Our contractors spray paddies, terraces and orchards that tractors can't enter, and they move between fields several times a day.
We need a battery-powered six-rotor spraying drone that a crew of two can carry, fill and service at the field's edge.

1. It carries 30 L (30 kg) of spray liquid and flies at take-off masses up to 77 kg, with full thrust at least 1.8 times that weight.
2. It hovers for at least 6 minutes with a full tank on one battery.
3. It uses our field battery: 51.8 V, 28 Ah, 10.1 kg, 226 x 88 x 260 mm. Its two 12 mm pins point down, 36 mm apart. Each end has a guide groove and a locking pocket.
4. Battery and tank come out by hand, without tools.
5. It sprays at least 8 L/min in total, and the pilot can change the droplet size in flight.
6. With its rotors turning it stays within our 3.2 m square landing pad. For transport it folds by hand, without tools, to less than 1 m wide.
7. It stands at least 250 mm clear of the stubble and survives a 3 g landing on all feet at 77 kg.
8. It works in spray mist, dust and rain, and is hosed down after each shift.
9. It senses obstacles ahead and its height over the crop, and gives the pilot a view ahead and astern, also in the dark.
10. We plan 3,000 a year.
11. We have our own assembly, machining, sheet-metal, welding and composites shops. Regular suppliers cover plastics, rubber, castings, forgings, extrusions, springs, 3D printing and electronics.

## Design

## What 77 kg asks of each rotor

Hover takes 77 x 9.81 / 6 = 126 N a rotor. I size for 265 N at 3,850 rpm, so six give 1,590 N, or 2.1 times the weight.

An outer-rotor motor drives each 965 mm propeller directly. Hover needs about 5.6 N m against 6 rated; that margin rests on an estimate, so motor heating must be tested at 77 kg. Full thrust scales to about 11.7, slightly over the 11.5 N m peak, so it may fall 2 % short. At 100 rpm/V the motor would run to 5,180 rpm unloaded, well above the 3,850 needed. Two 6001 bearings carry the shaft; the lower one takes the thrust.

The battery holds 51.8 x 28 = 1,450 Wh. Hover at 66 kg takes about 9.8 kW, so 88 % of the charge lasts 7.8 minutes.

## Placing six rotors round a tank that lifts out

| Choice | Taken | Rejected, and why |
|---|---|---|
| Rotor pattern | One ahead, one astern, two a side | One a side, two at each end: the middle arms would root beside the tank and twist the rails at mid-length |
| Side hinges | Pins rolled 17.5° off upright | Upright pins: the roots are 450 mm apart, but a rotor sits 740 mm from its pin, so a folded front arm would hit the rear root |
| Arm lock | Overlapping shells under a tapered collar | Pin and latch: 195 N m over the pin's 37 mm offset puts 5.3 kN on each, and any play shows at the rotor |
| Frame | Aluminium plates and rails | Moulded body: its screw bosses would carry about 1 kN a screw and creep |
| Atomiser | Spinning disc | Pressure tips: droplet size changes with flow |

The tank hangs between the rails, close to the middle of the rotors, so trim changes little as it empties. The battery stands behind it. The smallest gap between propeller discs is 46 mm, between the front and rear side rotors.

## Carrying 219 N m into a thin frame

A side rotor at full thrust puts 265 N x 0.825 m = 219 N m on the middle of its arm socket. The socket is 55 mm high, so deck and floor each take 4.0 kN through four M5 screws. Both are 3 mm 6061-T6. They tie the sockets to two 25 x 55 x 2 mm box rails. The end arms rise 7.5°, so a tie and a shoe join their sockets to deck and floor.

Arm tubes are carbon, 40 x 2 mm. At the socket's mouth the stub sees 211 N m over a section modulus of 2,160 mm³, which is 98 MPa; the drilled tube's strength has yet to be set against it.

## A fold that locks by shape

Hinge root and leaf each end in a half shell round the arm tube, overlapping by 48 mm. An M52 x 3 collar with a 1:10 taper closes both on the tube. The taper's half angle is 2.9°, so friction holds it. Backing off one turn opens the shells by only 0.15 mm in radius. An O-ring brakes the collar on the tube. The pin only guides the swing.

Front side arms fold up and back, rear ones down and forward, each into a rubber-lined fork. The rear arms go first, because the front nozzles swing over them. End arms fold downward.

## Blades that fold and hold

Each blade turns on a steel sleeve between two hub plates. A rubber washer holds it at rest, and rotation pulls it straight. At full speed it pulls 0.129 kg x 0.198 m x (403 rad/s)² = 4.1 kN. Grooves core the root to an even wall; those in the underside avoid crossing the pull.

## Liquid outside, current inside

Each body section has a moulded dry box round its power board, with foam under the deck and rubber seals round the leads. Hoses and manifolds run outside it, where the floor has drain holes. A wall in the front cover seals the avionics.

The speed controllers sit under the motors, on a milled pad in cases that the rotors' wash cools. A 25 mm² pair joins the two boards through one tank guide. Arm leads and 5 mm hoses run inside the tubes, with a loose coil to pay out at the fold. Throttle commands travel by pulse wire and by CAN.

Two 5 L/min pumps feed six discs, 76 mm across, at up to 12,000 rpm. Disc speed sets the droplet size.

## Pieces and processes at 3,000 a year

| Pieces | Material | Process and what it asks |
|---|---|---|
| Sections, forks, turn buttons, tees, skid couplings, lamp holders, nozzle caps and bodies | PA6-GF30 | Injection moulding; draft, ribs and even walls |
| Blades | PA6-CF30 | Moulded round a bush; gate outside the eye |
| Covers; lamp lenses; spray discs | ASA; PC; acetal | Injection moulding |
| Tank | HDPE | Blow moulding, 3 mm wall; neck bored and faced for the seals |
| Cap and strainer | PP | Injection moulding; cap thread chased |
| Hinge roots | 6061-T6 | Forging; bores, fork, half shell, taper and thread machined |
| Hinge leaves, collars, motor mounts, bases, bells, leg sockets | Aluminium A380 | Die casting; seats, tapers and threads machined |
| Decks and floors | 6061-T6 | Laser cutting; threads tapped in a jig, except in the rear floor, which has none |
| Arm sockets, ties, shoes, tank guides, rail inserts | 6063-T6 | Extrusion, cut and drilled; 0.6 mm play where left as extruded |
| Cradle, brackets, module plate | 5052-H32, 2 mm | Laser and brake |
| Rails, skids, crossbars, stalks, hub spacers | 6061-T6 | Sawn stock |
| Legs | 6061-T6 | Bent soft, then aged |
| Hub plates | 6061-T6 | Stamping |
| Shafts; bearing spacers | 420 stainless; 6061-T6 | Turning |
| Battery guides | Acetal | Sawn bar |
| Lead seals, hatch plugs, fork pads, nozzle roots | EPDM | Pressed |
| Gaskets and cap seals | EPDM or foam | Die cutting |
| Feet | Foam | Moulded on the legs |
| Power and lamp boards | FR4 | Etched and soldered |

Bought: carbon tubes, motor kits, controllers, pumps, disc motors, battery socket, tank fittings, radars, cameras, avionics, bearings and fasteners.

## Landing on 25 mm legs

At 3 g and 77 kg each foot takes 567 N. The lever to the leg at its socket's mouth is about 103 mm, which gives 58 N m. A 25 x 2 mm tube has 770 mm³, so it sees 76 MPa, against a yield of 240. Skids and crossbars tie the legs together. The sockets bolt through deck, rail and floor, with inserts that keep the bolts from crushing the rails.

## Building and servicing it

Sections, boards, arm roots and rails go on the floors first. Arms and leads follow, then decks, landing gear, cradle, pumps and sensors. Motors close their controller cases; covers, tank, battery and propellers come last.

In the field, a quarter turn of two buttons frees the battery, and two more free the tank. The tank's hose coupling seals itself, and the level switch's lead unplugs from below. Two screws free a nozzle head for cleaning.

## Check against the brief

| Target | Verdict |
|---|---|
| 30 L | Estimated 30.1 L at the top mark; to be tested by filling |
| 77 kg, 1.8 times thrust | Met by calculation, 2.1; thrust to be tested |
| 6 min hover | Met by calculation, 7.8 min at 66 kg and about 7.2 at 70 kg |
| Field battery | Fit met: guide bars, 12 mm contacts; 223 A in hover at 77 kg against a 350 A socket. Full thrust draws 630 A for seconds against 700; the buyer must confirm that the battery gives it |
| Tool-free battery and tank | Met: turn buttons, coupling and lead work by hand |
| Carried by two | About 20 kg each with battery, tank empty; the lift is to be tried |
| 8 L/min | Pumps rated 10 in total; to be tested through the hoses |
| Droplet size in flight | Disc speed is adjustable; sizes to be tested |
| 3.2 m pad | Met, 2.86 x 2.71 m |
| Folded under 1 m | About 0.82 m over stowed blades; to be measured. Collars turn by hand; freeing force to be tested |
| 250 mm clearance | Met, 275 mm under the tank's fittings |
| 3 g landing | Leg tube 76 MPa; sockets and bonds to be tested |
| Mist, dust, hosing | To be tested |
| Sensing and view | Two radars, and two cameras with lamps; range to be tested |
| 3,000 a year | Not shown: it takes 18,000 hinge roots and 36,000 blades; capacity to be settled with shops and suppliers |

Weak spots, all still open; before release for flight the hinge and blade roots must pass their tests, the collars must get a catch, and the drone a second stop:
- **Mass:** the budget is 36.3 kg with battery, but the pieces add up to about 39.9 kg. A full tank then means 70 kg, still under 77. The extra 3.6 kg must come off, or the buyer must agree to it.
- **Hinge root:** I estimate 136 MPa at the shell's edge at full thrust. Die-cast A380 yields at 160, a factor of only 1.2, so the root is forged in 6061-T6, whose minimum yield of 240 leaves a factor of 240 / 136 = 1.8, at the price of more machining. Fatigue at that edge isn't in this factor and must be worked out.
- **Blade root:** In glass-filled nylon I estimate 73 MPa at the hole, against an elastic limit near 78. The blades are therefore moulded in carbon-fibre nylon, which is stronger and lighter but costs more; their own margin, wet, still has to be calculated. Both this and the hinge root need load tests. A thrown blade can kill, so the blades must also pass a wet fatigue test and a guarded spin test above full speed.
- **Collars:** missed, for the model has no separate catch on them, so checking them belongs in the pre-flight list. A loose one could let an arm fold in flight, so each must get a sprung ratchet catch that keeps it from backing off wherever it seats and opens by hand; that it is tight, only the check shows. Three things have to be worked out: teeth finer than the collar's eight ribs, a step of which would give back 3 / 8 = 0.38 mm of travel; a place for the pawl on the root, clear of the fold; and a way to hold it off by hand for the three turns that free the collar.
- **Stopping:** there is no stop button. The radio disarms the motors, and the battery isolates everything. A second stop, which works without that radio and from outside the rotors, must be designed in before release.

design.py (build123d, millimetres) builds the pieces and their assembly, and ends with product, the parts list, where each made piece names the folder of its shop programs. Its other words: bodies: what moves as one, the first standing still; joins: how the copies of a body hold; joints: a tree, each at 0 in the pose drawn; after: joints that move first; holds_by: the pair that keeps a setting, or hand, or load; stops: copies that meet at the end of a range; couples: gears, screws, belts and cables; cables: drawn only; order: each copy with the way it comes from, and how far; show: about six seconds of the product at work; comes_out: pulls right out; carries: the load of its use; yearly: how many are made in a year; spec: the ratings, loads, sizes and flows of such a product; drives: what moves each axis; tools: tool points with their payload; balances: it walks, flies, swims or balances. Part 1 of 5:

FILE: design.py
"""Six-rotor crop spraying drone with a 30 litre tank. The nose points to -y, the filler is on +x."""

import functools
from math import asin, atan2, cos, degrees, hypot, radians, sin, sqrt, tan

from build123d import *


def sind(angle):
    return sin(radians(angle))


def cosd(angle):
    return cos(radians(angle))


def tand(angle):
    return tan(radians(angle))


SIDES = (1, -1)
DRAFT = 1  # on moulded faces
CAST_DRAFT = 2  # on die-cast outsides
CORE_DRAFT = 3  # on die-cast insides

# Frame: two rails and six arm sockets between aluminium floors and decks; a ribbed section lies on each floor
AXIS_Z = 580  # of the side arms and the rails
BODY_X = 178  # half the width over the rails
RAIL_W, RAIL_H, RAIL_WALL, RAIL_R = 25, 55, 2, 1
RAIL_IN = BODY_X - RAIL_W
RAIL_LOW, RAIL_TOP = AXIS_Z - RAIL_H / 2, AXIS_Z + RAIL_H / 2
DECK_T = 3  # and of the floors
BELLY_Z, DECK_Z = RAIL_LOW - DECK_T, RAIL_TOP + DECK_T
EAR_Y = 128  # where floors and decks end along the rails
FRONT_Y, REAR_Y = 171, 234  # inner edges of the two sections
BAY_X = 120  # half the width of the battery bay
SECTION_WALL, TRAY_Z = 4, RAIL_LOW + 2  # at the foot; the top of a section's own floor
RIB_T, RIB_H = 2, 12
RIB_XS, RIB_YS = (30, 61, 95, 129), range(195, 376, 30)
NOTCH_Y, FLOOR_END_Y = 386, 344  # where the notches for an end arm begin
TANK_PLAY, TANK_STOP_W = 1, 25  # the floors' inner edges stop the tank fore and aft
TRAY_SCREWS, DRAINS = {True: [(95, 195)], False: [(95, 255), (95, 315)]}, [(112, 337), (78, 350)]
BOSS_D, BOSS_H = 7.5, 16
TOWER_BORE, TOWER_WALL, TOWER_TOP, TOWER_HOLE = 7.5, 2.2, 3, 3.8  # hollow posts for the cover screws, with play for the shrinkage of both mouldings
PUMP_PORT, CAMERA_PORT, SENSOR_PORT, HOSE_PORT = (45, 270), (45, 330), (74, 185), (-117, 237)  # for leads and hoses
LOOM_X, LOOM_W = 141, 20  # the way of the leads along each rail
DECK_PORT_D, SMALL_PORT_D, DECK_END_Y = 28, 14, 315
TIE_T, TIE_Y, TIE_SCREWS = 6, 300, [(16 * side, 307) for side in SIDES]  # from the deck to an end arm's socket
SHOE_T, SHOE_YS, SHOE_SCREWS = 7, (302, 324), [(x, 310) for x in (-16, 0, 16)]  # from the floor to an end arm's socket
PROFILE_PLAY = 0.6  # between sections that stay as extruded
INSERT_H, INSERT_SCREW_Y, INSERT_SCREW_Z, INSERT_TAP = RAIL_H - 2 * RAIL_WALL - PROFILE_PLAY, 189, 19, 5  # in each end of a rail

# Dry bays: a box in each section shuts its power board off from hoses and weather, and a wall in the front cover does so for the avionics
FOAM_T, FOAM_GAP, FOAM_W = 4, 2.8, 6  # self-adhesive closed-cell gaskets on the decks: free, squeezed, wide
BOX_X, BOX_END, BOX_TOP, BOX_WALL, BOX_R, BOX_DRAFT = 85, 298.5, RAIL_TOP - FOAM_GAP, 2, 3, 0.6  # the middle of the wall, and its top
SIDE_NOTCH, END_NOTCH, NOTCH_LOW, NOTCH_LEAN = (-25, 23), (-25, 57), 574.5, 5  # for the rubber seals that take the leads through the wall
LEAD_SEAL_T, LEAD_SEAL_LIP, LEAD_SEAL_TIGHT, LEAD_GRIP = 6, 2, 0.9, 0.3  # tight in the notch, and on each lead
BAY_PATH, BAY_WALL, COAX_Y = [(137, FRONT_Y + 1), (137, 245), (116, 295)], 1.5, 212
DECK_STUD, DRIVER_D = (122, 181), 8  # two cover screws that draw the wall down, and the driver's way to them through the floor
PILLAR_H, PILLAR_STUD, PILLAR_TAP = 45, 6, 8  # hexagon standoffs from those screws up to the cover
LINK_D, SUPPLY_D, PHASE_D, SIGNAL_D, THIN_D, COAX_D = 10, 5.5, 4, 3, 2.5, 1.5  # leads
TWIN_WAYS = {4: 2.2, 2: -3}  # the two leads of a grommet in a box's floor, and their places from its middle

# Arms: s is measured along the arm from the side of the body
TUBE_D, TUBE_WALL = 40, 2
TUBE_SEAT = TUBE_D + 0.1
SWEEP, RISE = 20, 7.5  # of the side arms in plan, of the end arms in elevation
ROOT_Y = 225  # where a side arm leaves the body
END_Y, END_KNEE_Y = 404, 250  # s = 0 of an end arm; where its axis is level with the rails
SIDE_REACH, END_REACH = 820, 490  # s of the rotor shafts
TUBE_TIP = 40  # the tube runs past the rotor shaft
SOCKET_W, SOCKET_L, SOCKET_FLANGE, SOCKET_WAIST = 52, 55, 7, 46
SIDE_SOCKET_S, END_SOCKET_S = -33, -85
SOCKET_HOLES = [(s, 20 * side) for s in (8, 47) for side in SIDES]
ANTENNA_S, SOCKET_BOLT_S = 47, 41

# Fold: root and leaf each end in a half shell round the arm's tube, and the collar's self-locking taper clamps both on it like a collet,
# so that 48 mm of tube and shell carry the bending by their shape; the pin stands off the tube and only guides the swing
ROOT_S, ROOT_WAIST_S, ROOT_EAR_S = 25, 76, 35
STUB_END, TUBE_S, TONGUE_END, LEAF_END, SHOULDER_BORE = 74, 96, 144, 156, 36
ROOT_RS, ROOT_RING_R, SHELL_R, LEAF_RING_R = (24, 25.2), 26.5, 24, 22.1
SCARF_SS, SCARF_Z, SCARF_GAP = (83, 90), 14, 1  # the shells part down a ramp and then along the tube's middle
THREAD_D, THREAD_PITCH, THREAD_SS, COLLAR_TURNS = 52, 3, (95, 107), 18  # M52 x 3 on the root; after three turns the collar slides
TAPER_S, TAPER, LEAF_SCREW_S = 111, 10, 103  # 1 in 10 on the diameter
RING_S, RING_CORD, GROOVE_R, GROOVE_W = 163, 2, 21.65, 2.65  # an O-ring in the collar's lip brakes it on the tube
COLLAR_S, COLLAR_END = 93, 168
COLLAR_RS, COLLAR_RIBS, COLLAR_RIB_R = (28.9, 27.6), 8, 30.5
NUT_BORE, COLLAR_RESERVE = 48.8, 3  # spare thread, so that the taper seats first
PIN_S, PIN_OFFSET, PIN_BORE, EYE_BORE = 81, 37, 6.1, 6.2
LUG_R, LUG_T, FORK_S, FORK_W, FORK_GAP = 8.5, 18, 64, 30, 20  # the pin's nut pinches a friction washer on each side of the lug
STRAP_SS, STRAP_LOW, SLOT_S, SLOT_R = (75, 90.5), 14, 73.5, 3  # from the lug to the leaf's shell, through a slot in the root
STRAP_CORE_W, STRAP_CORE_ZS = 7, (18, 26)  # the strap is cored to a box
HEEL_R, ANVIL_Z = 15.5, 26  # the lug's heel stops on the fork's floor
ROOT_SCREW_SS, ROOT_SCREW_Y = (34, 50), 27
HINGE_ROLL = 17.5  # front arms fold upward, rear arms downward
SIDE_FOLD, END_FOLD = 113, 115
CLIP_Y, CLIP_T, CLIP_WEB, CLIP_RIM = 155, 16, 2.6, 2.1
CLIP_FOOT_T, CLIP_FOOT_W, CLIP_FOOT_H = 4.2, 40, 52
CLIP_JAW = [(-20.6, 10), (-9, 23.5), (4, 25), (14, 24), (19, 26.5)]  # from the folded tube's axis
PAD_W, PAD_MOUTH = 10, 19.2
CLIP_HOLES = [(15 * a, 19 * b) for a in SIDES for b in SIDES]

# Drive: heights from the tube's axis, x along the arm from the rotor shaft
SLEEVE_X, SLEEVE_R, SLEEVE_BANDS = -38, 24, (-22, 26)
CASE_XS, CASE_W, CASE_R, CASE_WALL = (-85, 50), 56, 45, 2.5
CASE_LOW, CASE_TOP, BASE_TOP, HUMP_TOP, HUMP_X = 23, 40, 48, 55, -56
CASE_SCREWS = [(20 * a, 34 * b) for a in SIDES for b in SIDES]
TAIL_SCREWS, TAIL_TAP = [(-74, 23 * side) for side in SIDES], 9  # hold the lid down at the hump
CASE_GASKET_W, CASE_GASKET_T, CASE_GAP = 3, 1.5, 1.2  # wide, free and squeezed; the lid stands on its screw bosses
FINS, FIN_RS, FIN_H = 24, (40.5, 44.3), 3.2  # round the air's way in under the bell
EAR_LOW, EAR_W, SLIT_W = -38, 20, 7
CLAMP_XS, CLAMP_Z = (-20, 22), -31
TIP_SCREW_XS = (-4, 12)
LEAD_HOLE_X, LEAD_HOLE_D = -24, 18  # the leads pass it with their plugs
ESC_Z, ESC_T, ESC_LEAD_Z, ESC_SCREWS = 29, 1.6, 26, [(-54, 19.2 * side) for side in SIDES]
SPREADER_XS, SPREADER_Z, HEAT_PAD_W, HEAT_RIB_L = (-11, 38.5), 25.9, 22, 44  # the transistors' plate lies in heat paste on a milled pad
SPREADER_SCREWS = [(x, 17 * side) for x in (-7.5, 35.2) for side in SIDES]
PHASE_HOLES, PHASE_HOLE_D, BULLET_XS, BULLET_D = [(32, -12), (34, 0), (32, 12)], 7, (-56, -36), 8  # a grommet and a sleeved 6 mm socket a phase
BEARING_ID, BEARING_OD, BEARING_W = 12, 28, 8  # ball bearing 6001
BEARING_SEAT, BEARING_SLIDE, BEARING_ZS = BEARING_OD - 0.02, BEARING_OD + 0.01, (44, 70)  # N7 below; H7 above, where the ring floats
WAVE_GAP, LEAD_IN = 0.6, 0.5  # a wave washer under the upper ring preloads both bearings
TOWER_Z = BEARING_ZS[1] + BEARING_W
BEARING_SPACER_D, BEARING_SPACER_BORE, BEARING_SPACER_L = 16, 12.1, BEARING_ZS[1] - BEARING_ZS[0] - BEARING_W
TOWER_D, TOWER_FOOT_D, TOWER_BORE_D = 34, 37, 25
STATOR_D, STATOR_Z, STATOR_H, SLOTS, POLES = 94, 56, 20, 36, 42
BELL_D, BELL_SPIGOT_D, BELL_LOW, BELL_SEAM, BELL_TOP, BELL_ROOF = 103, 99, 52, 80, 90, 3
BELL_SPIGOT_Z, BELL_BOSS_Z, BELL_HUB_D, BELL_NOSE_D = 77, 82, 22, 16.6
VENTS, VENT_R, VENT_W, VENT_SILL = 16, 42.5, 10, 83  # round the bell's top edge
SHAFT_HEAD_D, SHAFT_HEAD_H, SHAFT_LOW, SHAFT_PRESS = 14, 2.5, 45, 0.02
SHAFT_THREAD, THRUST_WASHER_T = 13, 2
HUB_L, HUB_W, HUB_T, HUB_GAP, HUB_SPACER_W = 88, 36, 3, 16, 20
HUB_SCREW_R, PIVOT_R = 13, 29
PIVOT_D, WASHER_D, WASHER_T, FRICTION_T = 10, 20, 2, 2  # a nylon washer over the blade's eye and a rubber one, squeezed 0.4, under it
EYE_R, EYE_T, NECK_R, NECK_T, BUSH_D = 18, 12.4, 16, 10, 18  # the eye is moulded round a bush
EYE_GROOVE_R, EYE_WEB, NECK_GROOVES, NECK_SKIN = 13.3, 5, (-9.9, -3.3, 3.3, 9.9), 5  # the root is cored out to an even wall
EYE_GROOVE_W, EYE_GROOVE_FLOOR_R = 2.2, 0.6
NECK_GROOVE_W, NECK_GROOVE_R, NECK_GROOVE_END = 3, 12.5, 54  # from a radius round the pivot to a span
FLARE_GROOVE_L, FLARE_GROOVE_AT, FLARE_GROOVE_ANGLE = 12, (35, -16.5), -18  # a short one where the chord widens
HORSESHOE_ARC = 220  # thrust stretches the underside most, so no groove crosses the pull there
NECK_BLEND, EYE_BLEND = 10, 2  # where the neck's trailing rib meets the aerofoil and the eye
BLADE_Z = BELL_TOP + HUB_T + HUB_GAP - WASHER_T - EYE_T / 2
# share of the chord from the leading edge; upper and lower face, as shares of the thickness
NECK_FORM = [(0.025, 0.2, -0.2), (0.1, 0.38, -0.38), (0.3, 0.5, -0.5), (0.6, 0.5, -0.5), (0.85, 0.42, -0.42)]
AEROFOIL = [(0.025, 0.31, -0.15), (0.1, 0.58, -0.22), (0.3, 0.78, -0.22), (0.6, 0.6, -0.14), (0.85, 0.28, -0.1)]
# span from the pivot, leading edge (y, z), trailing edge (y, z), thickness, thickness of the trailing edge, form
BLADE_ROWS = [(0, (NECK_R, 0), (-NECK_R, 0), NECK_T, 5, NECK_FORM), (24, (NECK_R, 0), (-NECK_R, 0), NECK_T, 5, NECK_FORM),
              (48, (22, 3), (-33, -6), 6.4, 2, AEROFOIL), (86, (26, 9), (-62, -15), 6, 1, AEROFOIL),
              (270, (17, 10), (-40.5, -3), 5, 0.9, AEROFOIL), (453, (8, 13), (-19, 9), 2.6, 0.8, AEROFOIL)]
LAMP_D, LAMP_HOLDER_L, LAMP_L, LAMP_BOARD_D, LAMP_BOARD_T, LAMP_SEAT_D = 48, 8, 21, 33, 1.6, 41

# Nozzle: heights from the tube's axis
NOZZLE_X = -10
ROOT_SCREWS, FLUTE_D = [(19, 9), (-19, -9)], 10.6  # the driver passes the root's lip in two flutes
NOZZLE_FLANGE_T, LIMITER_D, LIMITER_L, LIMITER_BRIM = 5, 5, 4.3, 1  # steel sleeves limit the squeeze on the rubber
STALK_D, STALK_WALL, STALK_ZS = 20, 1.5, (-150, -44)
HOSE_HOLE_D, HOSE_WAY_D, BUSH_TOP = 13, 10.4, -17.5
CONE_TOP, CONE_LOW, CONE_SKIRT_LOW, HEAD_SCREW_Z, HEAD_SCREW_X = -140, -167, -175.5, -171, 21
NOZZLE_D, NOZZLE_FLOOR, NOZZLE_FLOOR_T, SKIRT_D, SKIRT_LOW = 36, -202, 2.5, 86, -217
SPIN_MOTOR_D, SPIN_SHAFT_D, FEED_D, VALVE_D, VALVE_L = 31, 7, 3, 10, 20  # the liquid runs down through the motor's hollow shaft
DISC_D, DISC_TOP, DISC_LOW, DISC_HUB_TOP = 76, -221.5, -232, -226.5
WELL_R, DISC_RIM_T, DISC_VANES, VANE_H = 22, 1.6, 24, 1

# Landing gear
LEG_D, LEG_WALL, LEG_BEND_R = 25, 2, 65
LEG_SPLAY, LEG_RAKE = 8, 19  # sideways, lengthwise
FOOT_D, FOOT_RUN = 46, 16
SKID_X, SKID_Z, SKID_CORNER = 241, FOOT_D / 2, 342
COUPLING_Y, COUPLING_D, COUPLING_L, COUPLING_WEB, SPIGOT_L = 188, 33, 22, 3, 30
LEG_TANGENT = LEG_BEND_R * tand((90 + LEG_RAKE) / 2)
LEG_L = (BELLY_Z - SKID_Z) / cosd(LEG_SPLAY) / cosd(LEG_RAKE)  # from the corner to the belly
LEG_TOP_X = SKID_X - (BELLY_Z - SKID_Z) * tand(LEG_SPLAY)
LEG_TOP_Y = SKID_CORNER - LEG_L * sind(LEG_RAKE)
LEG_SHORT, LEG_BOLT = 5.5, 32  # the leg's end and its bolt, from the belly
LEG_SOCKET_L, LEG_SOCKET_D, LEG_FLANGE_T, LEG_FLANGE_PITCH = 44, 32.6, 9, 47
LEG_SEAT, TEE_BORE, LEG_MOUTH = LEG_D + 0.3, LEG_D + 0.03, LEG_D + 1  # the tube stays as drawn, so socket and tee are slit
LEG_SLIT_W, LEG_SLIT_L = 2.6, 26  # the leg's bolt draws the socket shut
RAIL_BOLTS = [(LEG_TOP_X, LEG_TOP_Y + side * LEG_FLANGE_PITCH / 2) for side in SIDES]
CROSS_Z, CROSS_D, CROSS_WALL = 352, 16, 1.5
CROSS_X = SKID_X - (CROSS_Z - SKID_Z) * tand(LEG_SPLAY)
CROSS_Y = SKID_CORNER - (CROSS_Z - SKID_Z) / cosd(LEG_SPLAY) * tand(LEG_RAKE)
TEE_SKEW = degrees(asin(sind(LEG_SPLAY) * cosd(LEG_RAKE)))
TEE_D, TEE_H, TEE_SOCKET_D, TEE_SEAT, TEE_L, TEE_SCREW = 30.5, 26, 21.5, 15, 40, 31
TEE_EAR_X, TEE_EAR_Y, TEE_SLIT = -19, 8, 2.4

# Covers
COVER_WALL, COVER_EDGE_R, COVER_DRAFT, COVER_LOW, COVER_NOTCH_Z, COVER_NOTCH_Y = 2.2, 6, 1.5, 555, DECK_Z + FOAM_GAP, 289
ARCH_R, ARCH_Z = 28, 603
PLANS = {True: [(BODY_X, 290), (118, 366), (40, 414)], False: [(BODY_X, 290), (BODY_X - 1, 338), (170, 358), (152, 374), (52, 408)]}
TOWERS = {True: [(77, 360, 626), (152, 285, 630)], False: [(48, 375, 634), (152, 285, 640)]}  # x, y, top
COVER_BOSS_D, INSERT_D = 8.5, 4
RIDGE_X, RIDGE_Y, RIDGE_Z, NOSE_Y, NOSE_Z = 37, 305, 709, 418, 656
TAIL_ROOF_Z = 664

# Tank
TANK_Y, TANK_WALL, TANK_EDGE_R, TANK_COVE_R, TANK_RIM_R, DENT_SLOPE = -17, 3, 12, 5, 9, 48
SHOULDER_X, SHOULDER_Y, TANK_SEAT, TANK_TOP = 216, 152, 614, 728
SUMP_X, SUMP_YS, SUMP_Z, KEEL_Z = 130, (-166, 87), 328, 298
FILLER_X, FILLER_Z, FILLER_SLANT = 183, 766, 33  # the middle of the neck's lip
FILLER_D, NECK_L = 124, 26
FILLER_PITCH, FILLER_FLANK, BEAD_H, BEAD_TIP, BEAD_LOW = 5, 15, 1.6, 1.5, -16  # two turns of trapezoidal thread
CAP_D, CAP_H, CAP_ROOF, SEAL_T, SEAL_SQUEEZE, STRAINER_T = 136, 25, 3, 2, 0.4, 1.6
CAP_RING_RS = (32, 46)
VENT_X, VENT_D, VENT_Z = -98, 42, 741
VENT_HOLE_D = 10
TICK_Y, TICK_ZS = -107, range(635, 721, 17)  # the top tick marks 30 litres
SLANT_Z, SLANT_X = 678, 176  # where the shoulder's flanks begin to lean in, and where they meet its top
GRIP_DEPTH = 4  # no deeper than the tank shrinks, for the grips lie across the mould's parting
CHANNEL_X, CHANNEL_ZS, CHANNEL_DEPTH = 24, (392, 528), 5  # down the front of the sump
NECK_BORE, NECK_BORE_L = FILLER_D - 2 * TANK_WALL, 44  # bored and faced after blowing
OUTLET_Y, LEVEL_Y, KEEL_HOLE_D, GROMMET_T = -72, -25, 26, 2
FITTING_D, FITTING_PITCH, BOSS_FLANGE_T, BOSS_L, SPOUT_Z, SPOUT_L = 20, 1.5, 4, 11, -9, 40  # M20 x 1.5 in two welded bosses
BROW_XS, BROW_Z, BROW_DEPTH = (72, 100), 694, 12  # the recess in the shoulder's front and rear edge
CATCH_ZS, CATCH_DEPTH, CATCH_SLOPE = (546, 558), 10, 8  # a groove along each flank takes a turn button
GUIDE_L, GUIDE_WALL, GUIDE_FLOOR, GUIDE_SCREW_Y = 145, 1.8, 5, 60
BUTTON_NOSE, BUTTON_TAIL, BUTTON_W, BUTTON_T, BUTTON_GRIP = 21, 11, 18, 4, 7  # turn buttons lock the tank and the battery in
BUTTON_GAP, TANK_BUTTON_X, PACK_BUTTON_X = 0.7, 143, 129  # a light wave washer presses in the gap
BUTTON_SPACER_L = BUTTON_T + BUTTON_GAP

# Battery, pumps and sensors
PACK_W, PACK_YS, PACK_LOW, PACK_TOP = 226, (141, 229), 430, 690
PACK_Y, PACK_SEAM, PACK_FLUTE_ZS = sum(PACK_YS) / 2, 640, (448, 622)
PACK_FEET = [(80 * side, PACK_YS[0] + 18) for side in SIDES]
PLUG_X, PLUG_YS, PLUG_Z, PLUG_FOOT_T = 56, (238, 265), 645, 3
POLE_D, POLE_L, CONTACT_D, SHROUD_D, SHROUD_LOW = 12, 22, 16, 20, 602  # the socket's shrouds insulate its contacts from the deck
PLUG_SEAT = DECK_Z + 1.7  # on a gasket of 2
BAR_W, BAR_T, BAR_ZS, BAR_SCREW_ZS, BAR_PLAY = 20, 8, (446, 596), (470, 570), 0.5  # bars in the cradle run in the battery's grooves
SHEET_T, BEND_R = 2, 2
CRADLE_X, CRADLE_FLANGE_X = PACK_W / 2 + 1.5, 140  # inside the walls; the flanges' edges
CRADLE_SCREWS = [(132 * a, PACK_Y + 30 * b) for a in SIDES for b in SIDES]
PLUG_SCREWS, PLUG_POLES = ([(x * side, sum(PLUG_YS) / 2) for side in SIDES] for x in (48, 18))
BOARD_L, BOARD_W, BOARD_T = 134, 52, 3
BOARD_HOLES = [(RIB_XS[1] * a, 15 * b) for a in SIDES for b in SIDES]
BOARD_YS = {True: 210, False: 270}
BOARD_Z = RAIL_LOW + BOSS_H
BOARD_TOP = BOARD_Z + BOARD_T
HATCH_X, HATCH_Z, HATCH_H = BOARD_L / 2 + 2, BOARD_Z - 2, 31  # a board's plugs are reached from the tank's or battery's bay
HATCH_T, HATCH_RIM, HATCH_SILL, HATCH_GRIP, HATCH_BARB, HATCH_LEAD = 1.8, 2.2, 3.5, 0.2, 0.8, 2.5
MOTOR_LUGS = [[(50, 7, 0), (50, -7, 0)], [(-16.5, -2, 90), (16.5, -2, 90)], [(-50, -7, 180), (-50, 7, 180)]]  # plus and minus of three arms: x, y, heading
LINK_PADS = [(0, -4.5), (0, 13)]  # plus, minus
TERMINALS = {4: (9, 6), 6: (13, 19)}  # width and height by thread
TERMINAL_PINS, TERMINAL_HOLE_D = {4: (2, 4.2), 6: (3, 4.2)}, 2  # pins a side and their pitch, by thread
TERMINAL_PAIRS = [(6, [(x, y - BOARD_YS[False]) for x, y in PLUG_POLES]), (6, LINK_PADS), *((4, [eye[:2] for eye in pair]) for pair in MOTOR_LUGS)]
LUGS = {4: (9, 1, 6, 22), 6: (12, 1.6, 10.5, 30)}  # the palm's width and thickness, the barrel's diameter and end, by screw
BUS_PLUGS = {"left": (50, -19.5), "end": (50, 19.5), "right": (-50, -19.5), "throttle": (-35, -19.5), "link": (34, -19.5), "unit": (35, 19.5)}  # sealed and latching
BUS_SOCKET_H = 6  # a lead's plug stands 12 more above it, and is drawn as lead
SMALL_PLUGS = {"pump a": (-51, 21), "pump b": (-39, 21), "module": (-27, 21)}  # XT30
PUMP_X, PUMP_Y, PUMP_Z, PUMP_PLATE_T = RIB_XS[2], 285, 484, 3
PUMP_HOLES = [(34 * a, 30 * b) for a in SIDES for b in SIDES]
CAMERA_Y, CAMERA_Z, CAMERA_BRACKET_W, CAMERA_SCREW_X, CAMERA_BOSS_Y = 318, 490, 44, 12, 285
CAMERA_EYES = [(x, 0, 0) for x in (-33, 0, 33)]
RADAR_W, RADAR_LEAN, RADAR_SCREW_X, RADAR_BEND_Y = 72, 18, 22, -46
BRIDGE_AT, BRIDGE_W, BRIDGE_X, BRIDGE_H, BRIDGE_FOOT = (88, 247), 40, 30, 42, 14  # the compass keeps to the corner farthest from the battery's leads
BRIDGE_SCREW_X = BRIDGE_X + BRIDGE_FOOT - 4.5


# ---- Places that several pieces share ----

def arm_place(heading):
    """Origin at s = 0, x along the arm, z up."""
    if heading % 180 == 90:
        return Rot(0, 0, heading) * Pos(END_Y, 0, AXIS_Z + (END_Y - END_KNEE_Y) * tand(RISE)) * Rot(0, -RISE, 0)
    return Pos(BODY_X * (1 if cosd(heading) > 0 else -1), ROOT_Y * (1 if sind(heading) > 0 else -1), AXIS_Z) * Rot(0, 0, heading)


def at(place, *point):
    return (place * Pos(*point)).position


def way(place, *direction):
    return at(place, *direction) - place.position


ARM_NAMES = ["nose", "left front", "left rear", "tail", "right rear", "right front"]
HEADINGS = [-90, -SWEEP, SWEEP, 90, 180 - SWEEP, 180 + SWEEP]
ROLLS = [180, HINGE_ROLL - 90, 90 + HINGE_ROLL, 180, -90 - HINGE_ROLL, 90 - HINGE_ROLL]
END_ARMS, SIDE_ARMS = [0, 3], [1, 2, 4, 5]
HANDS = [1, -1, 1, 1, -1, 1]  # the flank of each arm that faces the tip of its section
ARMS = [arm_place(heading) for heading in HEADINGS]
HINGES = [arm * Rot(roll, 0, 0) for arm, roll in zip(ARMS, ROLLS)]  # z points to the pin
SOCKETS = [arm * Pos(END_SOCKET_S if i in END_ARMS else SIDE_SOCKET_S, 0, 0) for i, arm in enumerate(ARMS)]
DRIVES = [arm * Pos(END_REACH if i in END_ARMS else SIDE_REACH, 0, 0) for i, arm in enumerate(ARMS)]
SECTIONS = {True: Rot(0, 0, 180), False: Location()}  # by "is the front one"; each is drawn with its tip toward +y
FILLER = Pos(FILLER_X, TANK_Y, FILLER_Z) * Rot(0, FILLER_SLANT, 0)
ALONG_X = Plane.YZ


def both_sides(points):
    return [(side * x, y, *rest) for x, y, *rest in points for side in SIDES]


def symmetric(half):
    """A closed outline from its right half."""
    return [*half, *((-x, y, *rest) for x, y, *rest in reversed(half) if x)]


def socket_plan(points, side=1):
    """Points on a side arm's socket, as they lie in the plan of a section."""
    return [(side * (p := at(SOCKETS[2], s, across, 0)).X, p.Y) for s, across in points]


# ---- Features ----

def outline(points, on=Plane.XY):
    """A closed outline through (x, y) or (x, y, corner radius)."""
    area = sum(a[0] * b[1] - b[0] * a[1] for a, b in zip(points, [*points[1:], points[0]]))
    with BuildSketch(on) as sketch:
        Polygon(*[p[:2] for p in (points if area > 0 else points[::-1])], align=None)
        for x, y, radius in (p for p in points if len(p) == 3):
            fillet(sketch.vertices().sort_by_distance((x, y, 0))[0], radius)
    return sketch.sketch


def rectangle(x0, x1, y0, y1, radius=0):
    return [(x, y, radius) if radius else (x, y) for x, y in ((x0, y0), (x1, y0), (x1, y1), (x0, y1))]


def inset(points, distance):
    """The outline moved inward, with its corners kept sharp."""
    flat = [Vector(*p[:2]) for p in points]
    turn = 1 if sum(a.cross(b).Z for a, b in zip(flat, [*flat[1:], flat[0]])) > 0 else -1
    moved = []
    for a, b, c in zip([flat[-1], *flat], flat, [*flat[1:], flat[0]]):
        m, n = (Vector(0, 0, turn).cross(d).normalized() for d in (b - a, c - b))
        moved.append(tuple(b + (m + n) * (distance / (1 + m.dot(n))))[:2])
    return moved


def pad(shape, z0, z1, draft=0, on=Plane.XY, mode=Mode.ADD):
    """Extrudes an outline (points or a flat sketch) from z0 to z1; it narrows on the way by the draft."""
    face = (on.offset(z0) * (outline(shape) if isinstance(shape, list) else shape)).faces()[0]
    direction = on.z_dir * (1 if z1 > z0 else -1)
    extrude(face if face.normal_at().dot(direction) > 0 else -face, abs(z1 - z0), taper=draft, mode=mode)


def rod(d, z0, z1, centres=((0, 0),), draft=0, on=Plane.XY, mode=Mode.ADD):
    """Round bosses or holes from z0 to z1, d across at z0."""
    height = abs(z1 - z0)
    with Locations(*[on.location * Pos(c[0], c[1], z0) * Rot(0 if z1 > z0 else 180, 0, 0) for c in centres]):
        if draft:
            Cone(d / 2, d / 2 - height * tand(draft), height, align=(Align.CENTER, Align.CENTER, Align.MIN), mode=mode)
        else:
            Cylinder(d / 2, height, align=(Align.CENTER, Align.CENTER, Align.MIN), mode=mode)


def bore(d, z0, z1, centres=((0, 0),), draft=0, on=Plane.XY):
    rod(d, z0, z1, centres, draft, on, Mode.SUBTRACT)


def pocket(shape, z0, z1, draft=0, on=Plane.XY):
    pad(shape, z0, z1, draft, on, Mode.SUBTRACT)


def turned(profile, on=Plane.XY, mode=Mode.ADD):
    """Revolves (radius, height) points about the plane's normal."""
    revolve(outline(profile, Plane(on.origin, on.x_dir, -on.y_dir)), Axis(on.origin, on.z_dir), mode=mode)


def slot(length, width, centre=(0, 0), angle=0):
    with BuildSketch() as sketch:
        with Locations(centre):
            SlotOverall(length, width, rotation=angle)
    return sketch.sketch


def strip(path, thickness=SHEET_T, radius=BEND_R):
    """The section of a bent sheet whose middle follows the path."""
    with BuildSketch() as sketch:
        with BuildLine():
            FilletPolyline(*path, radius=radius + thickness / 2)
        trace(line_width=thickness)
    return sketch.sketch


def facet(a, b, c, inside):
    """The plane through three points, facing away from a point inside."""
    normal = (Vector(b) - Vector(a)).cross(Vector(c) - Vector(a)).normalized()
    return Vector(a), normal if normal.dot(Vector(a) - Vector(inside)) > 0 else -normal


def faceted(facets, radius, depth):
    """A convex body under facets and their mirror images in x, with round edges, moved inward by depth."""
    with BuildPart() as body:
        Box(2000, 2000, 2000)
        for point, normal in facets:
            point, normal = Vector(point), Vector(normal)
            for side in SIDES if abs(normal.X) > 1e-9 else (1,):
                face = Plane((side * point.X, point.Y, point.Z), z_dir=(side * normal.X, normal.Y, normal.Z))
                split(bisect_by=face.offset(-radius), keep=Keep.BOTTOM)
        offset(amount=radius - depth, kind=Kind.ARC)
    return body.part


# ---- Frame ----

RAIL_END = ROOT_Y - SOCKET_W / 2 / cosd(SWEEP) - 0.4  # of the outer face
RAIL_X = BODY_X - RAIL_W / 2
RAIL_BOLT_HOLES = [(side * y, x - RAIL_X) for x, y in RAIL_BOLTS for side in SIDES]
RAIL_CLIP_HOLES = [(side * CLIP_Y + y, z) for y, z in CLIP_HOLES for side in SIDES]
RAIL_GUIDE_HOLES = [(side * GUIDE_SCREW_Y, 0) for side in SIDES]
RAIL_INSERT_HOLES = [(side * INSERT_SCREW_Y, up * INSERT_SCREW_Z) for side in SIDES for up in SIDES]
PILOT_35 = 2.8  # for ST 3.5 screws
PILOT_29 = 2.3  # for ST 2.9 screws


def make_side_rail():
    """Box section along x, the outer face toward +y; its mitred ends meet the arm sockets."""
    with BuildPart() as rail:
        pad(rectangle(-RAIL_W / 2, RAIL_W / 2, -RAIL_H / 2, RAIL_H / 2, RAIL_R), -RAIL_END, RAIL_END, on=ALONG_X)
        pad(symmetric([(RAIL_END - RAIL_W * tand(SWEEP), -RAIL_W / 2), (RAIL_END, RAIL_W / 2)]), -RAIL_H, RAIL_H, mode=Mode.INTERSECT)
        y, z = RAIL_W / 2 - RAIL_WALL, RAIL_H / 2 - RAIL_WALL
        pocket(rectangle(-y, y, -z, z), -RAIL_END, RAIL_END, on=ALONG_X)
        bore(6.4, -RAIL_H, RAIL_H, RAIL_BOLT_HOLES)
        bore(PILOT_35, 0, -RAIL_W, RAIL_CLIP_HOLES, on=Plane.XZ)
        bore(PILOT_35, 0, -RAIL_H, RAIL_GUIDE_HOLES)
        bore(4.3, 0, -RAIL_W, RAIL_INSERT_HOLES, on=Plane.XZ)
    return rail.part


INSERT_FACE, INSERT_BOLT_Y = RAIL_W / 2 - RAIL_WALL, LEG_TOP_X - RAIL_X
INSERT_PROFILE = [(-28.5, PROFILE_PLAY - INSERT_FACE), (-26.5, PROFILE_PLAY - INSERT_FACE), (-26.5, -3.5), (-18.5, -3.5), (-18.5, 0.5), (18.5, 0.5), (18.5, -3.5), (28.5, -3.5),
                  (34, 3), (34, INSERT_FACE), (22, INSERT_FACE), (18.5, 6.5), (18.5, 2.5), (-18.5, 2.5), (-18.5, 6.5), (-28.5, 6.5)]
INSERT_BOLTS = [(side * LEG_FLANGE_PITCH / 2, INSERT_BOLT_Y) for side in SIDES]
INSERT_TAPS = [(INSERT_SCREW_Y - LEG_TOP_Y, up * INSERT_SCREW_Z) for up in SIDES]


def make_rail_insert():
    """Slides into a rail's end and takes the force of both bolts, which would crush the rail."""
    with BuildPart() as insert:
        pad(INSERT_PROFILE, -INSERT_H / 2, INSERT_H / 2)
        bore(6.5, -INSERT_H, INSERT_H, INSERT_BOLTS)
        bore(4, -INSERT_FACE, INSERT_TAP - INSERT_FACE, INSERT_TAPS, on=Plane.XZ)
        bore(3.3, -INSERT_FACE, INSERT_TAP + 1.5 - INSERT_FACE, INSERT_TAPS, on=Plane.XZ)
    return insert.part


SOCKET_NECK = RAIL_H / 2 - SOCKET_FLANGE
SOCKET_QUARTER = [(SOCKET_WAIST / 2, 9.5), (15, 17.5), (15, SOCKET_NECK), (SOCKET_W / 2, SOCKET_NECK), (SOCKET_W / 2, RAIL_H / 2)]
SOCKET_PROFILE = symmetric([*((y, -z) for y, z in reversed(SOCKET_QUARTER)), *SOCKET_QUARTER])


def make_arm_socket():
    """Extruded."""
    with BuildPart() as socket:
        pad(SOCKET_PROFILE, 0, SOCKET_L, on=ALONG_X)
        bore(TUBE_SEAT, 0, SOCKET_L, on=ALONG_X)
        bore(TUBE_SEAT + 1.2, SOCKET_L, SOCKET_L - 0.6, draft=45, on=ALONG_X)
        for side in SIDES:
            bore(5, side * RAIL_H, side * (SOCKET_NECK - 1), SOCKET_HOLES)
        bore(4, -RAIL_H, RAIL_H, [(ANTENNA_S, 0)])
        bore(6.1, -SOCKET_W, SOCKET_W, [(SOCKET_BOLT_S, 0)], on=Plane.XZ)
    return socket.part


TIE_SEAT = SOCKETS[3] * Pos(0, 0, RAIL_H / 2)
TIE_PROFILE = [(TIE_Y, DECK_Z), (DECK_END_Y, DECK_Z), *(tuple(at(TIE_SEAT, s, 0, z))[1:] for s, z in ((-0.5, 0), (SOCKET_L, 0), (SOCKET_L, TIE_T))),
               (TIE_Y, at(TIE_SEAT, 0, 0, TIE_T).Z - (at(TIE_SEAT, 0, 0, TIE_T).Y - TIE_Y) * tand(RISE))]


def make_socket_tie():
    """Joins the top of an end arm's socket to the deck, so that deck and floor share the arm's moment"""
    with BuildPart() as tie:
        pad(TIE_PROFILE, -SOCKET_W / 2, SOCKET_W / 2, on=ALONG_X)
        bore(5.3, 0, TIE_T, SOCKET_HOLES, on=Plane(TIE_SEAT))
        bore(5, DECK_Z, DECK_Z + 3 * TIE_T, TIE_SCREWS)
    return tie.part


SHOE_SEAT = SOCKETS[3] * Pos(0, 0, -RAIL_H / 2)
SHOE_PROFILE = [*((y, RAIL_LOW) for y in SHOE_YS), *(tuple(at(SHOE_SEAT, s, 0, z))[1:] for s, z in ((2, -SHOE_T), (SOCKET_L, -SHOE_T), (SOCKET_L, 0), (0, 0))),
                (SHOE_YS[0], SHOE_SEAT.position.Z)]


def make_socket_shoe():
    """Joins the underside of an end arm's socket to the floor"""
    with BuildPart() as shoe:
        pad(SHOE_PROFILE, -SOCKET_W / 2, SOCKET_W / 2, on=ALONG_X)
        bore(5.3, 0, -SHOE_T, SOCKET_HOLES, on=Plane(SHOE_SEAT))
        bore(5, RAIL_LOW, AXIS_Z, SHOE_SCREWS)
    return shoe.part


def section_plan(front):
    """The foot of a section's wall, just inside the cover's skirt."""
    half = [(BODY_X, FRONT_Y - 4 if front else REAR_Y - 4), *PLANS[front]]
    return inset(symmetric(half), 4)


def ear_plan(front):
    """The right half of the edge that floor and deck share, from the middle out and round the arm socket."""
    inner_x, inner_y = (RAIL_IN, FRONT_Y - 2) if front else (BAY_X, REAR_Y)
    corners = socket_plan([(SOCKET_L, -SOCKET_W / 2), (SOCKET_L, SOCKET_W / 2)])
    return [(inner_x, inner_y, 3), (inner_x, EAR_Y, 3), (BODY_X, EAR_Y, 3), (BODY_X, RAIL_END, 3), *((*p, 3) for p in corners)]


SIDE_SOCKET_HOLES, ANTENNA_HOLES = ([p for side in SIDES for p in socket_plan(points, side)] for points in (SOCKET_HOLES, [(ANTENNA_S, 0)]))


def board_bosses(front):
    return [(x, BOARD_YS[front] + y) for x, y in BOARD_HOLES]


def belly_bosses(front):
    """For screws through the floor: the section's own, the camera bracket's and, in front, the pumps'."""
    return both_sides(TRAY_SCREWS[front] + [(CAMERA_SCREW_X, CAMERA_BOSS_Y)] + [(PUMP_X + x, PUMP_Y + y) for x, y in PUMP_HOLES] * front)


BOX_PORTS = both_sides([PUMP_PORT, SENSOR_PORT])  # in the front box's floor


def wet_ports(front):
    return [CAMERA_PORT, HOSE_PORT] if front else [CAMERA_PORT]


def belly_ports(front):
    return wet_ports(front) + BOX_PORTS * front


def hatch_outline(grow=0):
    """The opening in a section's inner wall, from its sill."""
    return rectangle(-HATCH_X - grow, HATCH_X + grow, -grow, HATCH_H + grow, 4 + grow)


def hatch_window(front):
    """It narrows toward the board."""
    with BuildPart() as window:
        wall = Plane((0, FRONT_Y if front else REAR_Y, HATCH_Z), (1, 0, 0), (0, -1, 0))
        pad(hatch_outline(40 * tand(DRAFT)), 40, -SECTION_WALL - 1, DRAFT, wall)
    return window.part


def hatch_place(front):
    """On the outside of that wall: y up, z toward the bay."""
    return Pos(0, (FRONT_Y if front else REAR_Y) + (HATCH_Z - RAIL_LOW) * tand(DRAFT), HATCH_Z) * Rot(90 - DRAFT, 0, 0)


def make_hatch_plug():
    """Keeps spray off the power board and peels out by hand"""
    with BuildPart() as plug:
        pad(hatch_outline(3), 0, HATCH_T, DRAFT)
        pad(hatch_outline(HATCH_GRIP), 0, -HATCH_SILL - 0.2)
        pad(hatch_outline(HATCH_BARB), 0, -HATCH_LEAD, 25, Plane(Pos(0, 0, -HATCH_SILL) * Rot(2 * DRAFT, 0, 0)))  # behind the wall
        pocket(inset(hatch_outline(), HATCH_RIM), -HATCH_SILL - 2 * HATCH_LEAD, 0)
    return plug.part


def box_plan(front, grow, start=0):
    """Round the middle of a dry box's wall; start is measured from the section's inner edge."""
    x, first, last, r = BOX_X + grow, (FRONT_Y if front else REAR_Y) + start, BOX_END + grow, max(BOX_R + grow, 1)
    return [(-x, first), (x, first), (x, last, r), (-x, last, r)]


def notch_outline(span, grow=0):
    """A notch in that wall, which narrows downward."""
    first, last, low = span[0] - grow, span[1] + grow, NOTCH_LOW - grow
    lean = (BOX_TOP - low) * tand(NOTCH_LEAN)
    return [(first, BOX_TOP), (first + lean, low, 3 + grow), (last - lean, low, 3 + grow), (last, BOX_TOP)]


def seal_places(front):
    """Of the link seal, the bus seal and the end seal: x along the wall, y through it."""
    link = -1 if front else 1
    return [*(Pos(side * BOX_X, BOARD_YS[front]) * Rot(0, 0, 90) for side in (link, -link)), Pos(0, BOX_END)]


SUPPLY_Z, LINK_Z = (BOARD_TOP + TERMINALS[size][1] + LUGS[size][2] / 2 for size in (4, 6))  # of the leads as they leave their lugs
SIDE_SIGNAL_WAY, BUS_WAY, THROTTLE_WAY = (-18, 599), (-12, 599), (-6, 599)  # along the wall, and height
END_SIGNAL_WAY, CAMERA_WAY = (BUS_PLUGS["end"][0], 601), (BUS_PLUGS["unit"][0], 597.5)
SIDE_ARM_WAYS = [*((SUPPLY_D, y, SUPPLY_Z) for _, y, _ in MOTOR_LUGS[0]), (SIGNAL_D, *SIDE_SIGNAL_WAY)]
SEAL_WAYS = {"link": [*SIDE_ARM_WAYS, *((LINK_D, y, LINK_Z) for _, y in LINK_PADS)], "bus": [*SIDE_ARM_WAYS, (SIGNAL_D, *BUS_WAY), (THIN_D, *THROTTLE_WAY)],
             "end": [*((SUPPLY_D, x, SUPPLY_Z) for x, _, _ in MOTOR_LUGS[1]), (SIGNAL_D, *END_SIGNAL_WAY), (THIN_D, *CAMERA_WAY)]}


def lead_seal(span, ways):
    """Wedges into a notch, with a lip on each side of the wall, and grips each lead. The leads go through before their lugs and plugs go on."""
    half = LEAD_SEAL_T / 2
    with BuildPart() as seal:
        pad(notch_outline(span, LEAD_SEAL_LIP), -half, half, on=Plane.XZ)
        with BuildPart(mode=Mode.SUBTRACT):
            pad(rectangle(span[0] - 5, span[1] + 5, 0.1 - BOX_WALL / 2, BOX_WALL / 2 - 0.1), BOX_TOP, NOTCH_LOW - 5, -BOX_DRAFT)
            pocket(notch_outline(span, LEAD_SEAL_TIGHT), -half, half, on=Plane.XZ)
        for d, *centre in ways:
            bore(d - LEAD_GRIP, -half, half, [centre], on=Plane.XZ)
    return seal.part


def make_link_seal():
    return lead_seal(SIDE_NOTCH, SEAL_WAYS["link"])


def make_bus_seal():
    return lead_seal(SIDE_NOTCH, SEAL_WAYS["bus"])


def make_end_seal():
    return lead_seal(END_NOTCH, SEAL_WAYS["end"])


def box_gasket_outlines(front):
    return box_plan(front, FOAM_W / 2), box_plan(front, -FOAM_W / 2, FOAM_W)


COVER_GASKET_OUTLINES = [[(*point, 2) for point in inset(symmetric(BAY_PATH), side * FOAM_W / 2)] for side in (-1, 1)]


def foam_gasket(outside, inside):
    with BuildPart() as gasket:
        pad(outside, 0, FOAM_T)
        pocket(inside, 0, FOAM_T)
    return gasket.part


def make_front_box_gasket():
    return foam_gasket(*box_gasket_outlines(True))


def make_rear_box_gasket():
    return foam_gasket(*box_gasket_outlines(False))


def make_cover_gasket():
    return foam_gasket(*COVER_GASKET_OUTLINES)

def section_hollows(front):
    """What opens toward the belly: the cover towers, the pilot holes, and room for the tips of the flow meter's screws."""
    with BuildPart() as hollows:
        for x, y, top in TOWERS[front]:
            rod(TOWER_BORE, top - TOWER_TOP, RAIL_LOW - 1, both_sides([(x, y)]), -DRAFT)
        rod(PILOT_35 + 0.1, RAIL_LOW - 1, RAIL_LOW + 10.6, belly_bosses(front), 0.5)
        if front:
            rod(4.2, RAIL_LOW - 1, RAIL_LOW + 0.7, METER_SCREWS, 5)
    return hollows.part


def section(front):
    """Ribbed tray that stiffens the floor and carries a cover."""
    plan, inner_y, shoe_x = section_plan(front), FRONT_Y if front else REAR_Y, SOCKET_W / 2 + 1.5
    with BuildPart() as tray:
        pad(plan, RAIL_LOW, RAIL_TOP, DRAFT)
        pocket(inset(plan, SECTION_WALL - RAIL_H * tand(DRAFT)), RAIL_TOP, TRAY_Z, DRAFT)
        with BuildPart(mode=Mode.PRIVATE) as ribs:
            for x in (side * x for x in RIB_XS for side in SIDES):
                pad(rectangle(x - RIB_T / 2, x + RIB_T / 2, inner_y, NOSE_Y), TRAY_Z, RAIL_LOW + RIB_H, DRAFT)
            for y in (y for y in RIB_YS if y > inner_y + 10):
                for xs in [(-BODY_X, BODY_X)] if y < SHOE_YS[0] else [(-BODY_X, -RIB_XS[0]), (RIB_XS[0], BODY_X)]:
                    pad(rectangle(*xs, y - RIB_T / 2, y + RIB_T / 2), TRAY_Z, RAIL_LOW + RIB_H, DRAFT)
            pad(inset(plan, SECTION_WALL / 2), BELLY_Z, RAIL_TOP, mode=Mode.INTERSECT)
        add(ribs.part)
        for side in SIDES:  # room for the sockets, the rails and the leads beside them
            clear = socket_plan([(-1.5, SOCKET_W / 2 + 1.5), (SOCKET_L + 9, SOCKET_W / 2 + 1.5)], side)
            x = LOOM_X - LOOM_W / 2 if front else BAY_X - 8
            pocket([*clear, (side * (BODY_X + 30), EAR_Y), (side * x, EAR_Y), (side * x, clear[0][1] + 4 * (not front))], RAIL_TOP + 1, RAIL_LOW, DRAFT)
        pocket(rectangle(-shoe_x, shoe_x, SHOE_YS[0] - 1.5, FLOOR_END_Y - 5, 2), TRAY_Z, RAIL_LOW)
        pocket([(-24, RAIL_TOP + 1), (-21.5, 577, 16), (21.5, 577, 16), (24, RAIL_TOP + 1)], -NOTCH_Y - 2, -NOSE_Y, on=Plane.XZ)
        with BuildPart():  # the dry box
            pad(box_plan(front, BOX_WALL / 2, SECTION_WALL / 2 + 0.4), BOX_TOP, TRAY_Z, -BOX_DRAFT)
            pocket(box_plan(front, -BOX_WALL / 2), BOX_TOP, TRAY_Z, BOX_DRAFT)
            for place, span in zip(seal_places(front), (SIDE_NOTCH, SIDE_NOTCH, END_NOTCH)):
                pocket(notch_outline(span), -BOX_WALL, BOX_WALL, on=Plane(place * Plane.XZ.location))
        pocket(box_plan(front, FOAM_W / 2 + 1), BOX_TOP, RAIL_TOP)
        add(hatch_window(front), mode=Mode.SUBTRACT)
        for x, y, top in TOWERS[front]:
            rod(TOWER_BORE + 2 * TOWER_WALL, top, TRAY_Z, both_sides([(x, y)]), -DRAFT)
            bore(TOWER_HOLE, top, top - TOWER_TOP, both_sides([(x, y)]))
        rod(BOSS_D - 0.5, BOARD_Z, TRAY_Z, board_bosses(front), -DRAFT)
        bore(PILOT_29 + 0.1, BOARD_Z, TRAY_Z + 1, board_bosses(front), 0.5)
        if not front:  # posts under the board take the push of the battery's plug
            rod(4, BOARD_Z, TRAY_Z, both_sides([(8, RIB_YS[2])]), -DRAFT)
        rod(BOSS_D, TRAY_Z, RAIL_LOW + RIB_H, belly_bosses(front), DRAFT)
        add(section_hollows(front), mode=Mode.SUBTRACT)
        bore(SMALL_PORT_D, RAIL_LOW, TRAY_Z, belly_ports(front))
        bore(4, RAIL_LOW, TRAY_Z, both_sides(DRAINS))
        if front:
            bore(DRIVER_D, RAIL_LOW, TRAY_Z, both_sides([DECK_STUD]))
    return tray.part


def make_front_section():
    return section(True)


def make_rear_section():
    return section(False)


SOCKET_HEEL = [(*socket_plan([(14, SOCKET_W / 2)])[0], 3), (136, 262, 3)]
PACK_BUTTONS = both_sides([(PACK_BUTTON_X, PACK_Y)])
METER_Y, METER_H, METER_X, METER_EARS = 188, 22, 27, both_sides([(14, 20)])
METER_SCREWS = [(x, METER_Y + y) for x, y in METER_EARS]


def deck_layout(front):
    """The outline, windows, clear holes by diameter, and the places of the M3 threads."""
    ports = {DECK_PORT_D: both_sides([PUMP_PORT]), SMALL_PORT_D: both_sides([SENSOR_PORT]), 4.4: ANTENNA_HOLES, 3.4: both_sides([DECK_STUD])} if front else {SHROUD_D + 1: PLUG_POLES}
    clear = {5.3: SIDE_SOCKET_HOLES + TIE_SCREWS, 6.5: both_sides(RAIL_BOLTS), **ports}
    tapped = [(BRIDGE_AT[0], BRIDGE_AT[1] + side * BRIDGE_SCREW_X) for side in SIDES] if front else CRADLE_SCREWS + PLUG_SCREWS + PACK_BUTTONS
    return symmetric([*ear_plan(front), *SOCKET_HEEL, (118, DECK_END_Y, 6)]), [], clear, tapped


def floor_layout(front):
    """As for a deck. The rear floor goes right round the battery's bay."""
    stop_y = (-SUMP_YS[0] if front else SUMP_YS[1]) + TANK_PLAY
    inner = [(RAIL_IN, stop_y, 3), (RAIL_IN, EAR_Y, 3)]
    plan = symmetric([*inner, *ear_plan(front)[2:], *SOCKET_HEEL, (136, SHOE_YS[1], 6), (60, FLOOR_END_Y, 6)])
    clear = {5.3: SIDE_SOCKET_HOLES + SHOE_SCREWS, 6.5: both_sides(RAIL_BOLTS), 3.8: belly_bosses(front), SMALL_PORT_D: belly_ports(front),
             4.4: ANTENNA_HOLES * front, DRIVER_D: both_sides([DECK_STUD]) * front}
    windows = [] if front else [rectangle(-BAY_X, BAY_X, stop_y + TANK_STOP_W, REAR_Y, 3)]
    return plan, windows, {d: centres for d, centres in clear.items() if centres}, METER_SCREWS * front


def plate(plan, windows, clear, tapped):
    """Floors and decks tie the sockets and the rails together, metal on metal."""
    with BuildPart() as sheet:
        pad(plan, 0, DECK_T)
        for window in windows:
            pocket(window, 0, DECK_T)
        for d, centres in {**clear, 3: tapped}.items():
            if centres:
                bore(d, 0, DECK_T, centres)
    return sheet.part


def make_front_deck():
    return plate(*deck_layout(True))


def make_rear_deck():
    return plate(*deck_layout(False))


def make_front_floor():
    return plate(*floor_layout(True))


def make_rear_floor():
    return plate(*floor_layout(False))


GASKET_PLAN, GASKET_HOLES = rectangle(-PLUG_X - 10, PLUG_X + 10, REAR_Y + 1, PLUG_YS[1] + 11, 4), {SHROUD_D: PLUG_POLES, 3.4: PLUG_SCREWS}


def make_socket_gasket():
    """Seals the deck under the battery's socket."""
    with BuildPart() as gasket:
        pad(GASKET_PLAN, 0, SEAL_T)
        for d, centres in GASKET_HOLES.items():
            bore(d, 0, SEAL_T, centres)
    return gasket.part


# The guide's section, from the rail's inner face and its middle height
GUIDE_X, GUIDE_SEAT = SUMP_X + 1 - RAIL_IN, TANK_SEAT - AXIS_Z
GUIDE_LOW, GUIDE_LIP = -RAIL_H / 2 - 2, RAIL_H / 2 + PROFILE_PLAY
GUIDE_PROFILE = [(GUIDE_X, GUIDE_LOW), (20, GUIDE_LOW), (20, -RAIL_H / 2), (0, -RAIL_H / 2), (0, GUIDE_LIP), (22, GUIDE_LIP),
                 (22, GUIDE_SEAT), (19, GUIDE_SEAT), (19, GUIDE_SEAT - 3), (3, GUIDE_SEAT - 3), (3, GUIDE_SEAT), (0, GUIDE_SEAT),
                 (0, GUIDE_SEAT - 3), (-8, GUIDE_SEAT - 3), (GUIDE_X, 16)]
GUIDE_DUCT = [(GUIDE_X + GUIDE_WALL, GUIDE_LOW + GUIDE_FLOOR), (-GUIDE_WALL, GUIDE_LOW + GUIDE_FLOOR), (-GUIDE_WALL, 28), (-7.4, 28), (GUIDE_X + GUIDE_WALL, 15.2)]


def make_tank_guide():
    """Hooks over a rail, seats the tank's shoulder and is the duct for the leads."""
    with BuildPart() as guide:
        pad(GUIDE_PROFILE, -GUIDE_L / 2, GUIDE_L / 2, on=ALONG_X)
        pocket(GUIDE_DUCT, -GUIDE_L / 2, GUIDE_L / 2, on=ALONG_X)
        bore(3.8, GUIDE_LOW, -RAIL_H / 2, [(side * GUIDE_SCREW_Y, RAIL_W / 2) for side in SIDES])
        bore(3, GUIDE_LOW, GUIDE_LOW + GUIDE_FLOOR, [(0, TANK_BUTTON_X - RAIL_IN)])
    return guide.part


def make_turn_button():
    """Its nose, along x, turns into the tank's groove or the battery's pocket."""
    side_y = BUTTON_W / 2 - 0.2
    with BuildPart() as button:
        pad(slot(BUTTON_NOSE + BUTTON_TAIL, BUTTON_W, ((BUTTON_NOSE - BUTTON_TAIL) / 2, 0)), 0, BUTTON_T, DRAFT)
        for side in SIDES:
            pad(rectangle(-3, 8, *sorted((side * (side_y - 2.5), side * side_y)), 1), BUTTON_T, BUTTON_T + BUTTON_GRIP, DRAFT)
        bore(5.3, 0, BUTTON_T)
    return button.part


def folded(arm, angle):
    return HINGES[arm] * Pos(PIN_S, 0, PIN_OFFSET) * Rot(0, -angle, 0) * Pos(-PIN_S, 0, -PIN_OFFSET)


def clip_seat():
    """Where the folded left front tube crosses the fork, from the rail's face; and the slant at which it comes in."""
    place = folded(1, SIDE_FOLD)
    along, swing = way(place, 1, 0, 0), way(place, 0, 0, -1)
    seat = place.position + along * ((CLIP_Y - place.position.Y) / along.Y)
    coming = swing - along * (swing.Y / along.Y)
    return Pos(seat.X - BODY_X, seat.Z - AXIS_Z) * Rot(0, 0, degrees(atan2(coming.Z, coming.X)))


def make_arm_clip():
    """Fork for a folded arm: x from the rail's face, y up, z along the rail."""
    seat = clip_seat()
    back = [(17.5, 33), (-1, 35), (-17, 31)]
    upper, lower = ([tuple(at(seat, x, side * y, 0))[:2] for x, y in CLIP_JAW + back] for side in SIDES)
    plan = [(0.5, -CLIP_FOOT_H / 2 + 2), (10, -CLIP_FOOT_H / 2 + 2), *lower[-2::-1], *upper, (0.5, CLIP_FOOT_H / 2 - 6)]
    with BuildPart() as clip:
        pad(plan, 0, CLIP_T / 2, DRAFT)
        with BuildPart(mode=Mode.PRIVATE) as cells:
            pad(inset(plan, CLIP_RIM + 0.3), CLIP_T / 2, CLIP_WEB / 2, DRAFT)
            for a, b in [((6, -20), (14, 46)), ((14, 46), (46, 24)), ((46, 24), (42, 92)), ((42, 92), (76, 64)), ((76, 64), (66, 130))]:
                middle, run = (Vector(*a) + Vector(*b)) / 2, Vector(*b) - Vector(*a)
                pad(slot(run.length + 12, 2.4, tuple(middle)[:2], degrees(atan2(run.Y, run.X))), CLIP_WEB / 2, CLIP_T / 2, DRAFT, mode=Mode.SUBTRACT)
        add(cells.part, mode=Mode.SUBTRACT)
        pad(rectangle(0, CLIP_FOOT_T + 0.2, -CLIP_FOOT_H / 2, CLIP_FOOT_H / 2), 0, CLIP_FOOT_W / 2, 0.5)
        mirror(about=Plane.XY)
        bore(3.9, 0, CLIP_FOOT_T + 1, [(z, y) for y, z in CLIP_HOLES], on=ALONG_X)
    return clip.part


def make_clip_pad():
    """Rubber lip in each jaw, which the tube squeezes on its way in and which then keeps it there"""
    _, _, root, mouth, _ = CLIP_JAW
    with BuildPart() as lip:
        pad([root, mouth, (mouth[0], mouth[1] - 1), (10.5, PAD_MOUTH, 3), (root[0], root[1] - 2.2)], 0, PAD_W / 2, DRAFT)
        mirror(about=Plane.XY)
    return lip.part


CRADLE_PATH = [(side * x, z) for side in SIDES for x, z in
               [(CRADLE_FLANGE_X, DECK_Z + SHEET_T / 2), (CRADLE_X + SHEET_T / 2, DECK_Z + SHEET_T / 2), (CRADLE_X + SHEET_T / 2, PACK_LOW - SHEET_T / 2)][::side]]
CRADLE_W = PACK_YS[1] - PACK_YS[0]
CRADLE_SLOTS, CRADLE_SLOT = [(x, y) for x in (-44, 0, 44) for y in (-26, 0, 26)], (32, 9)
CRADLE_FOOT_D = 26  # wide of the feet: the bars place the battery


def make_battery_cradle():
    """Slotted sling under the battery, whose feet pass through its floor."""
    with BuildPart() as cradle:
        pad(strip(CRADLE_PATH), -CRADLE_W / 2, CRADLE_W / 2, on=Plane.XZ)
        for centre in CRADLE_SLOTS:
            pocket(slot(*CRADLE_SLOT, centre), PACK_LOW, PACK_LOW - SHEET_T)
        bore(CRADLE_FOOT_D, PACK_LOW, PACK_LOW - SHEET_T, [(x, y - PACK_Y) for x, y in PACK_FEET])
        bore(3.6, DECK_Z, DECK_Z + SHEET_T, [(x, y - PACK_Y) for x, y in CRADLE_SCREWS + PACK_BUTTONS])
        bore(4.3, -CRADLE_FLANGE_X, CRADLE_FLANGE_X, [(0, z) for z in BAR_SCREW_ZS], on=ALONG_X)
    return cradle.part


BAR_BEVEL = 45
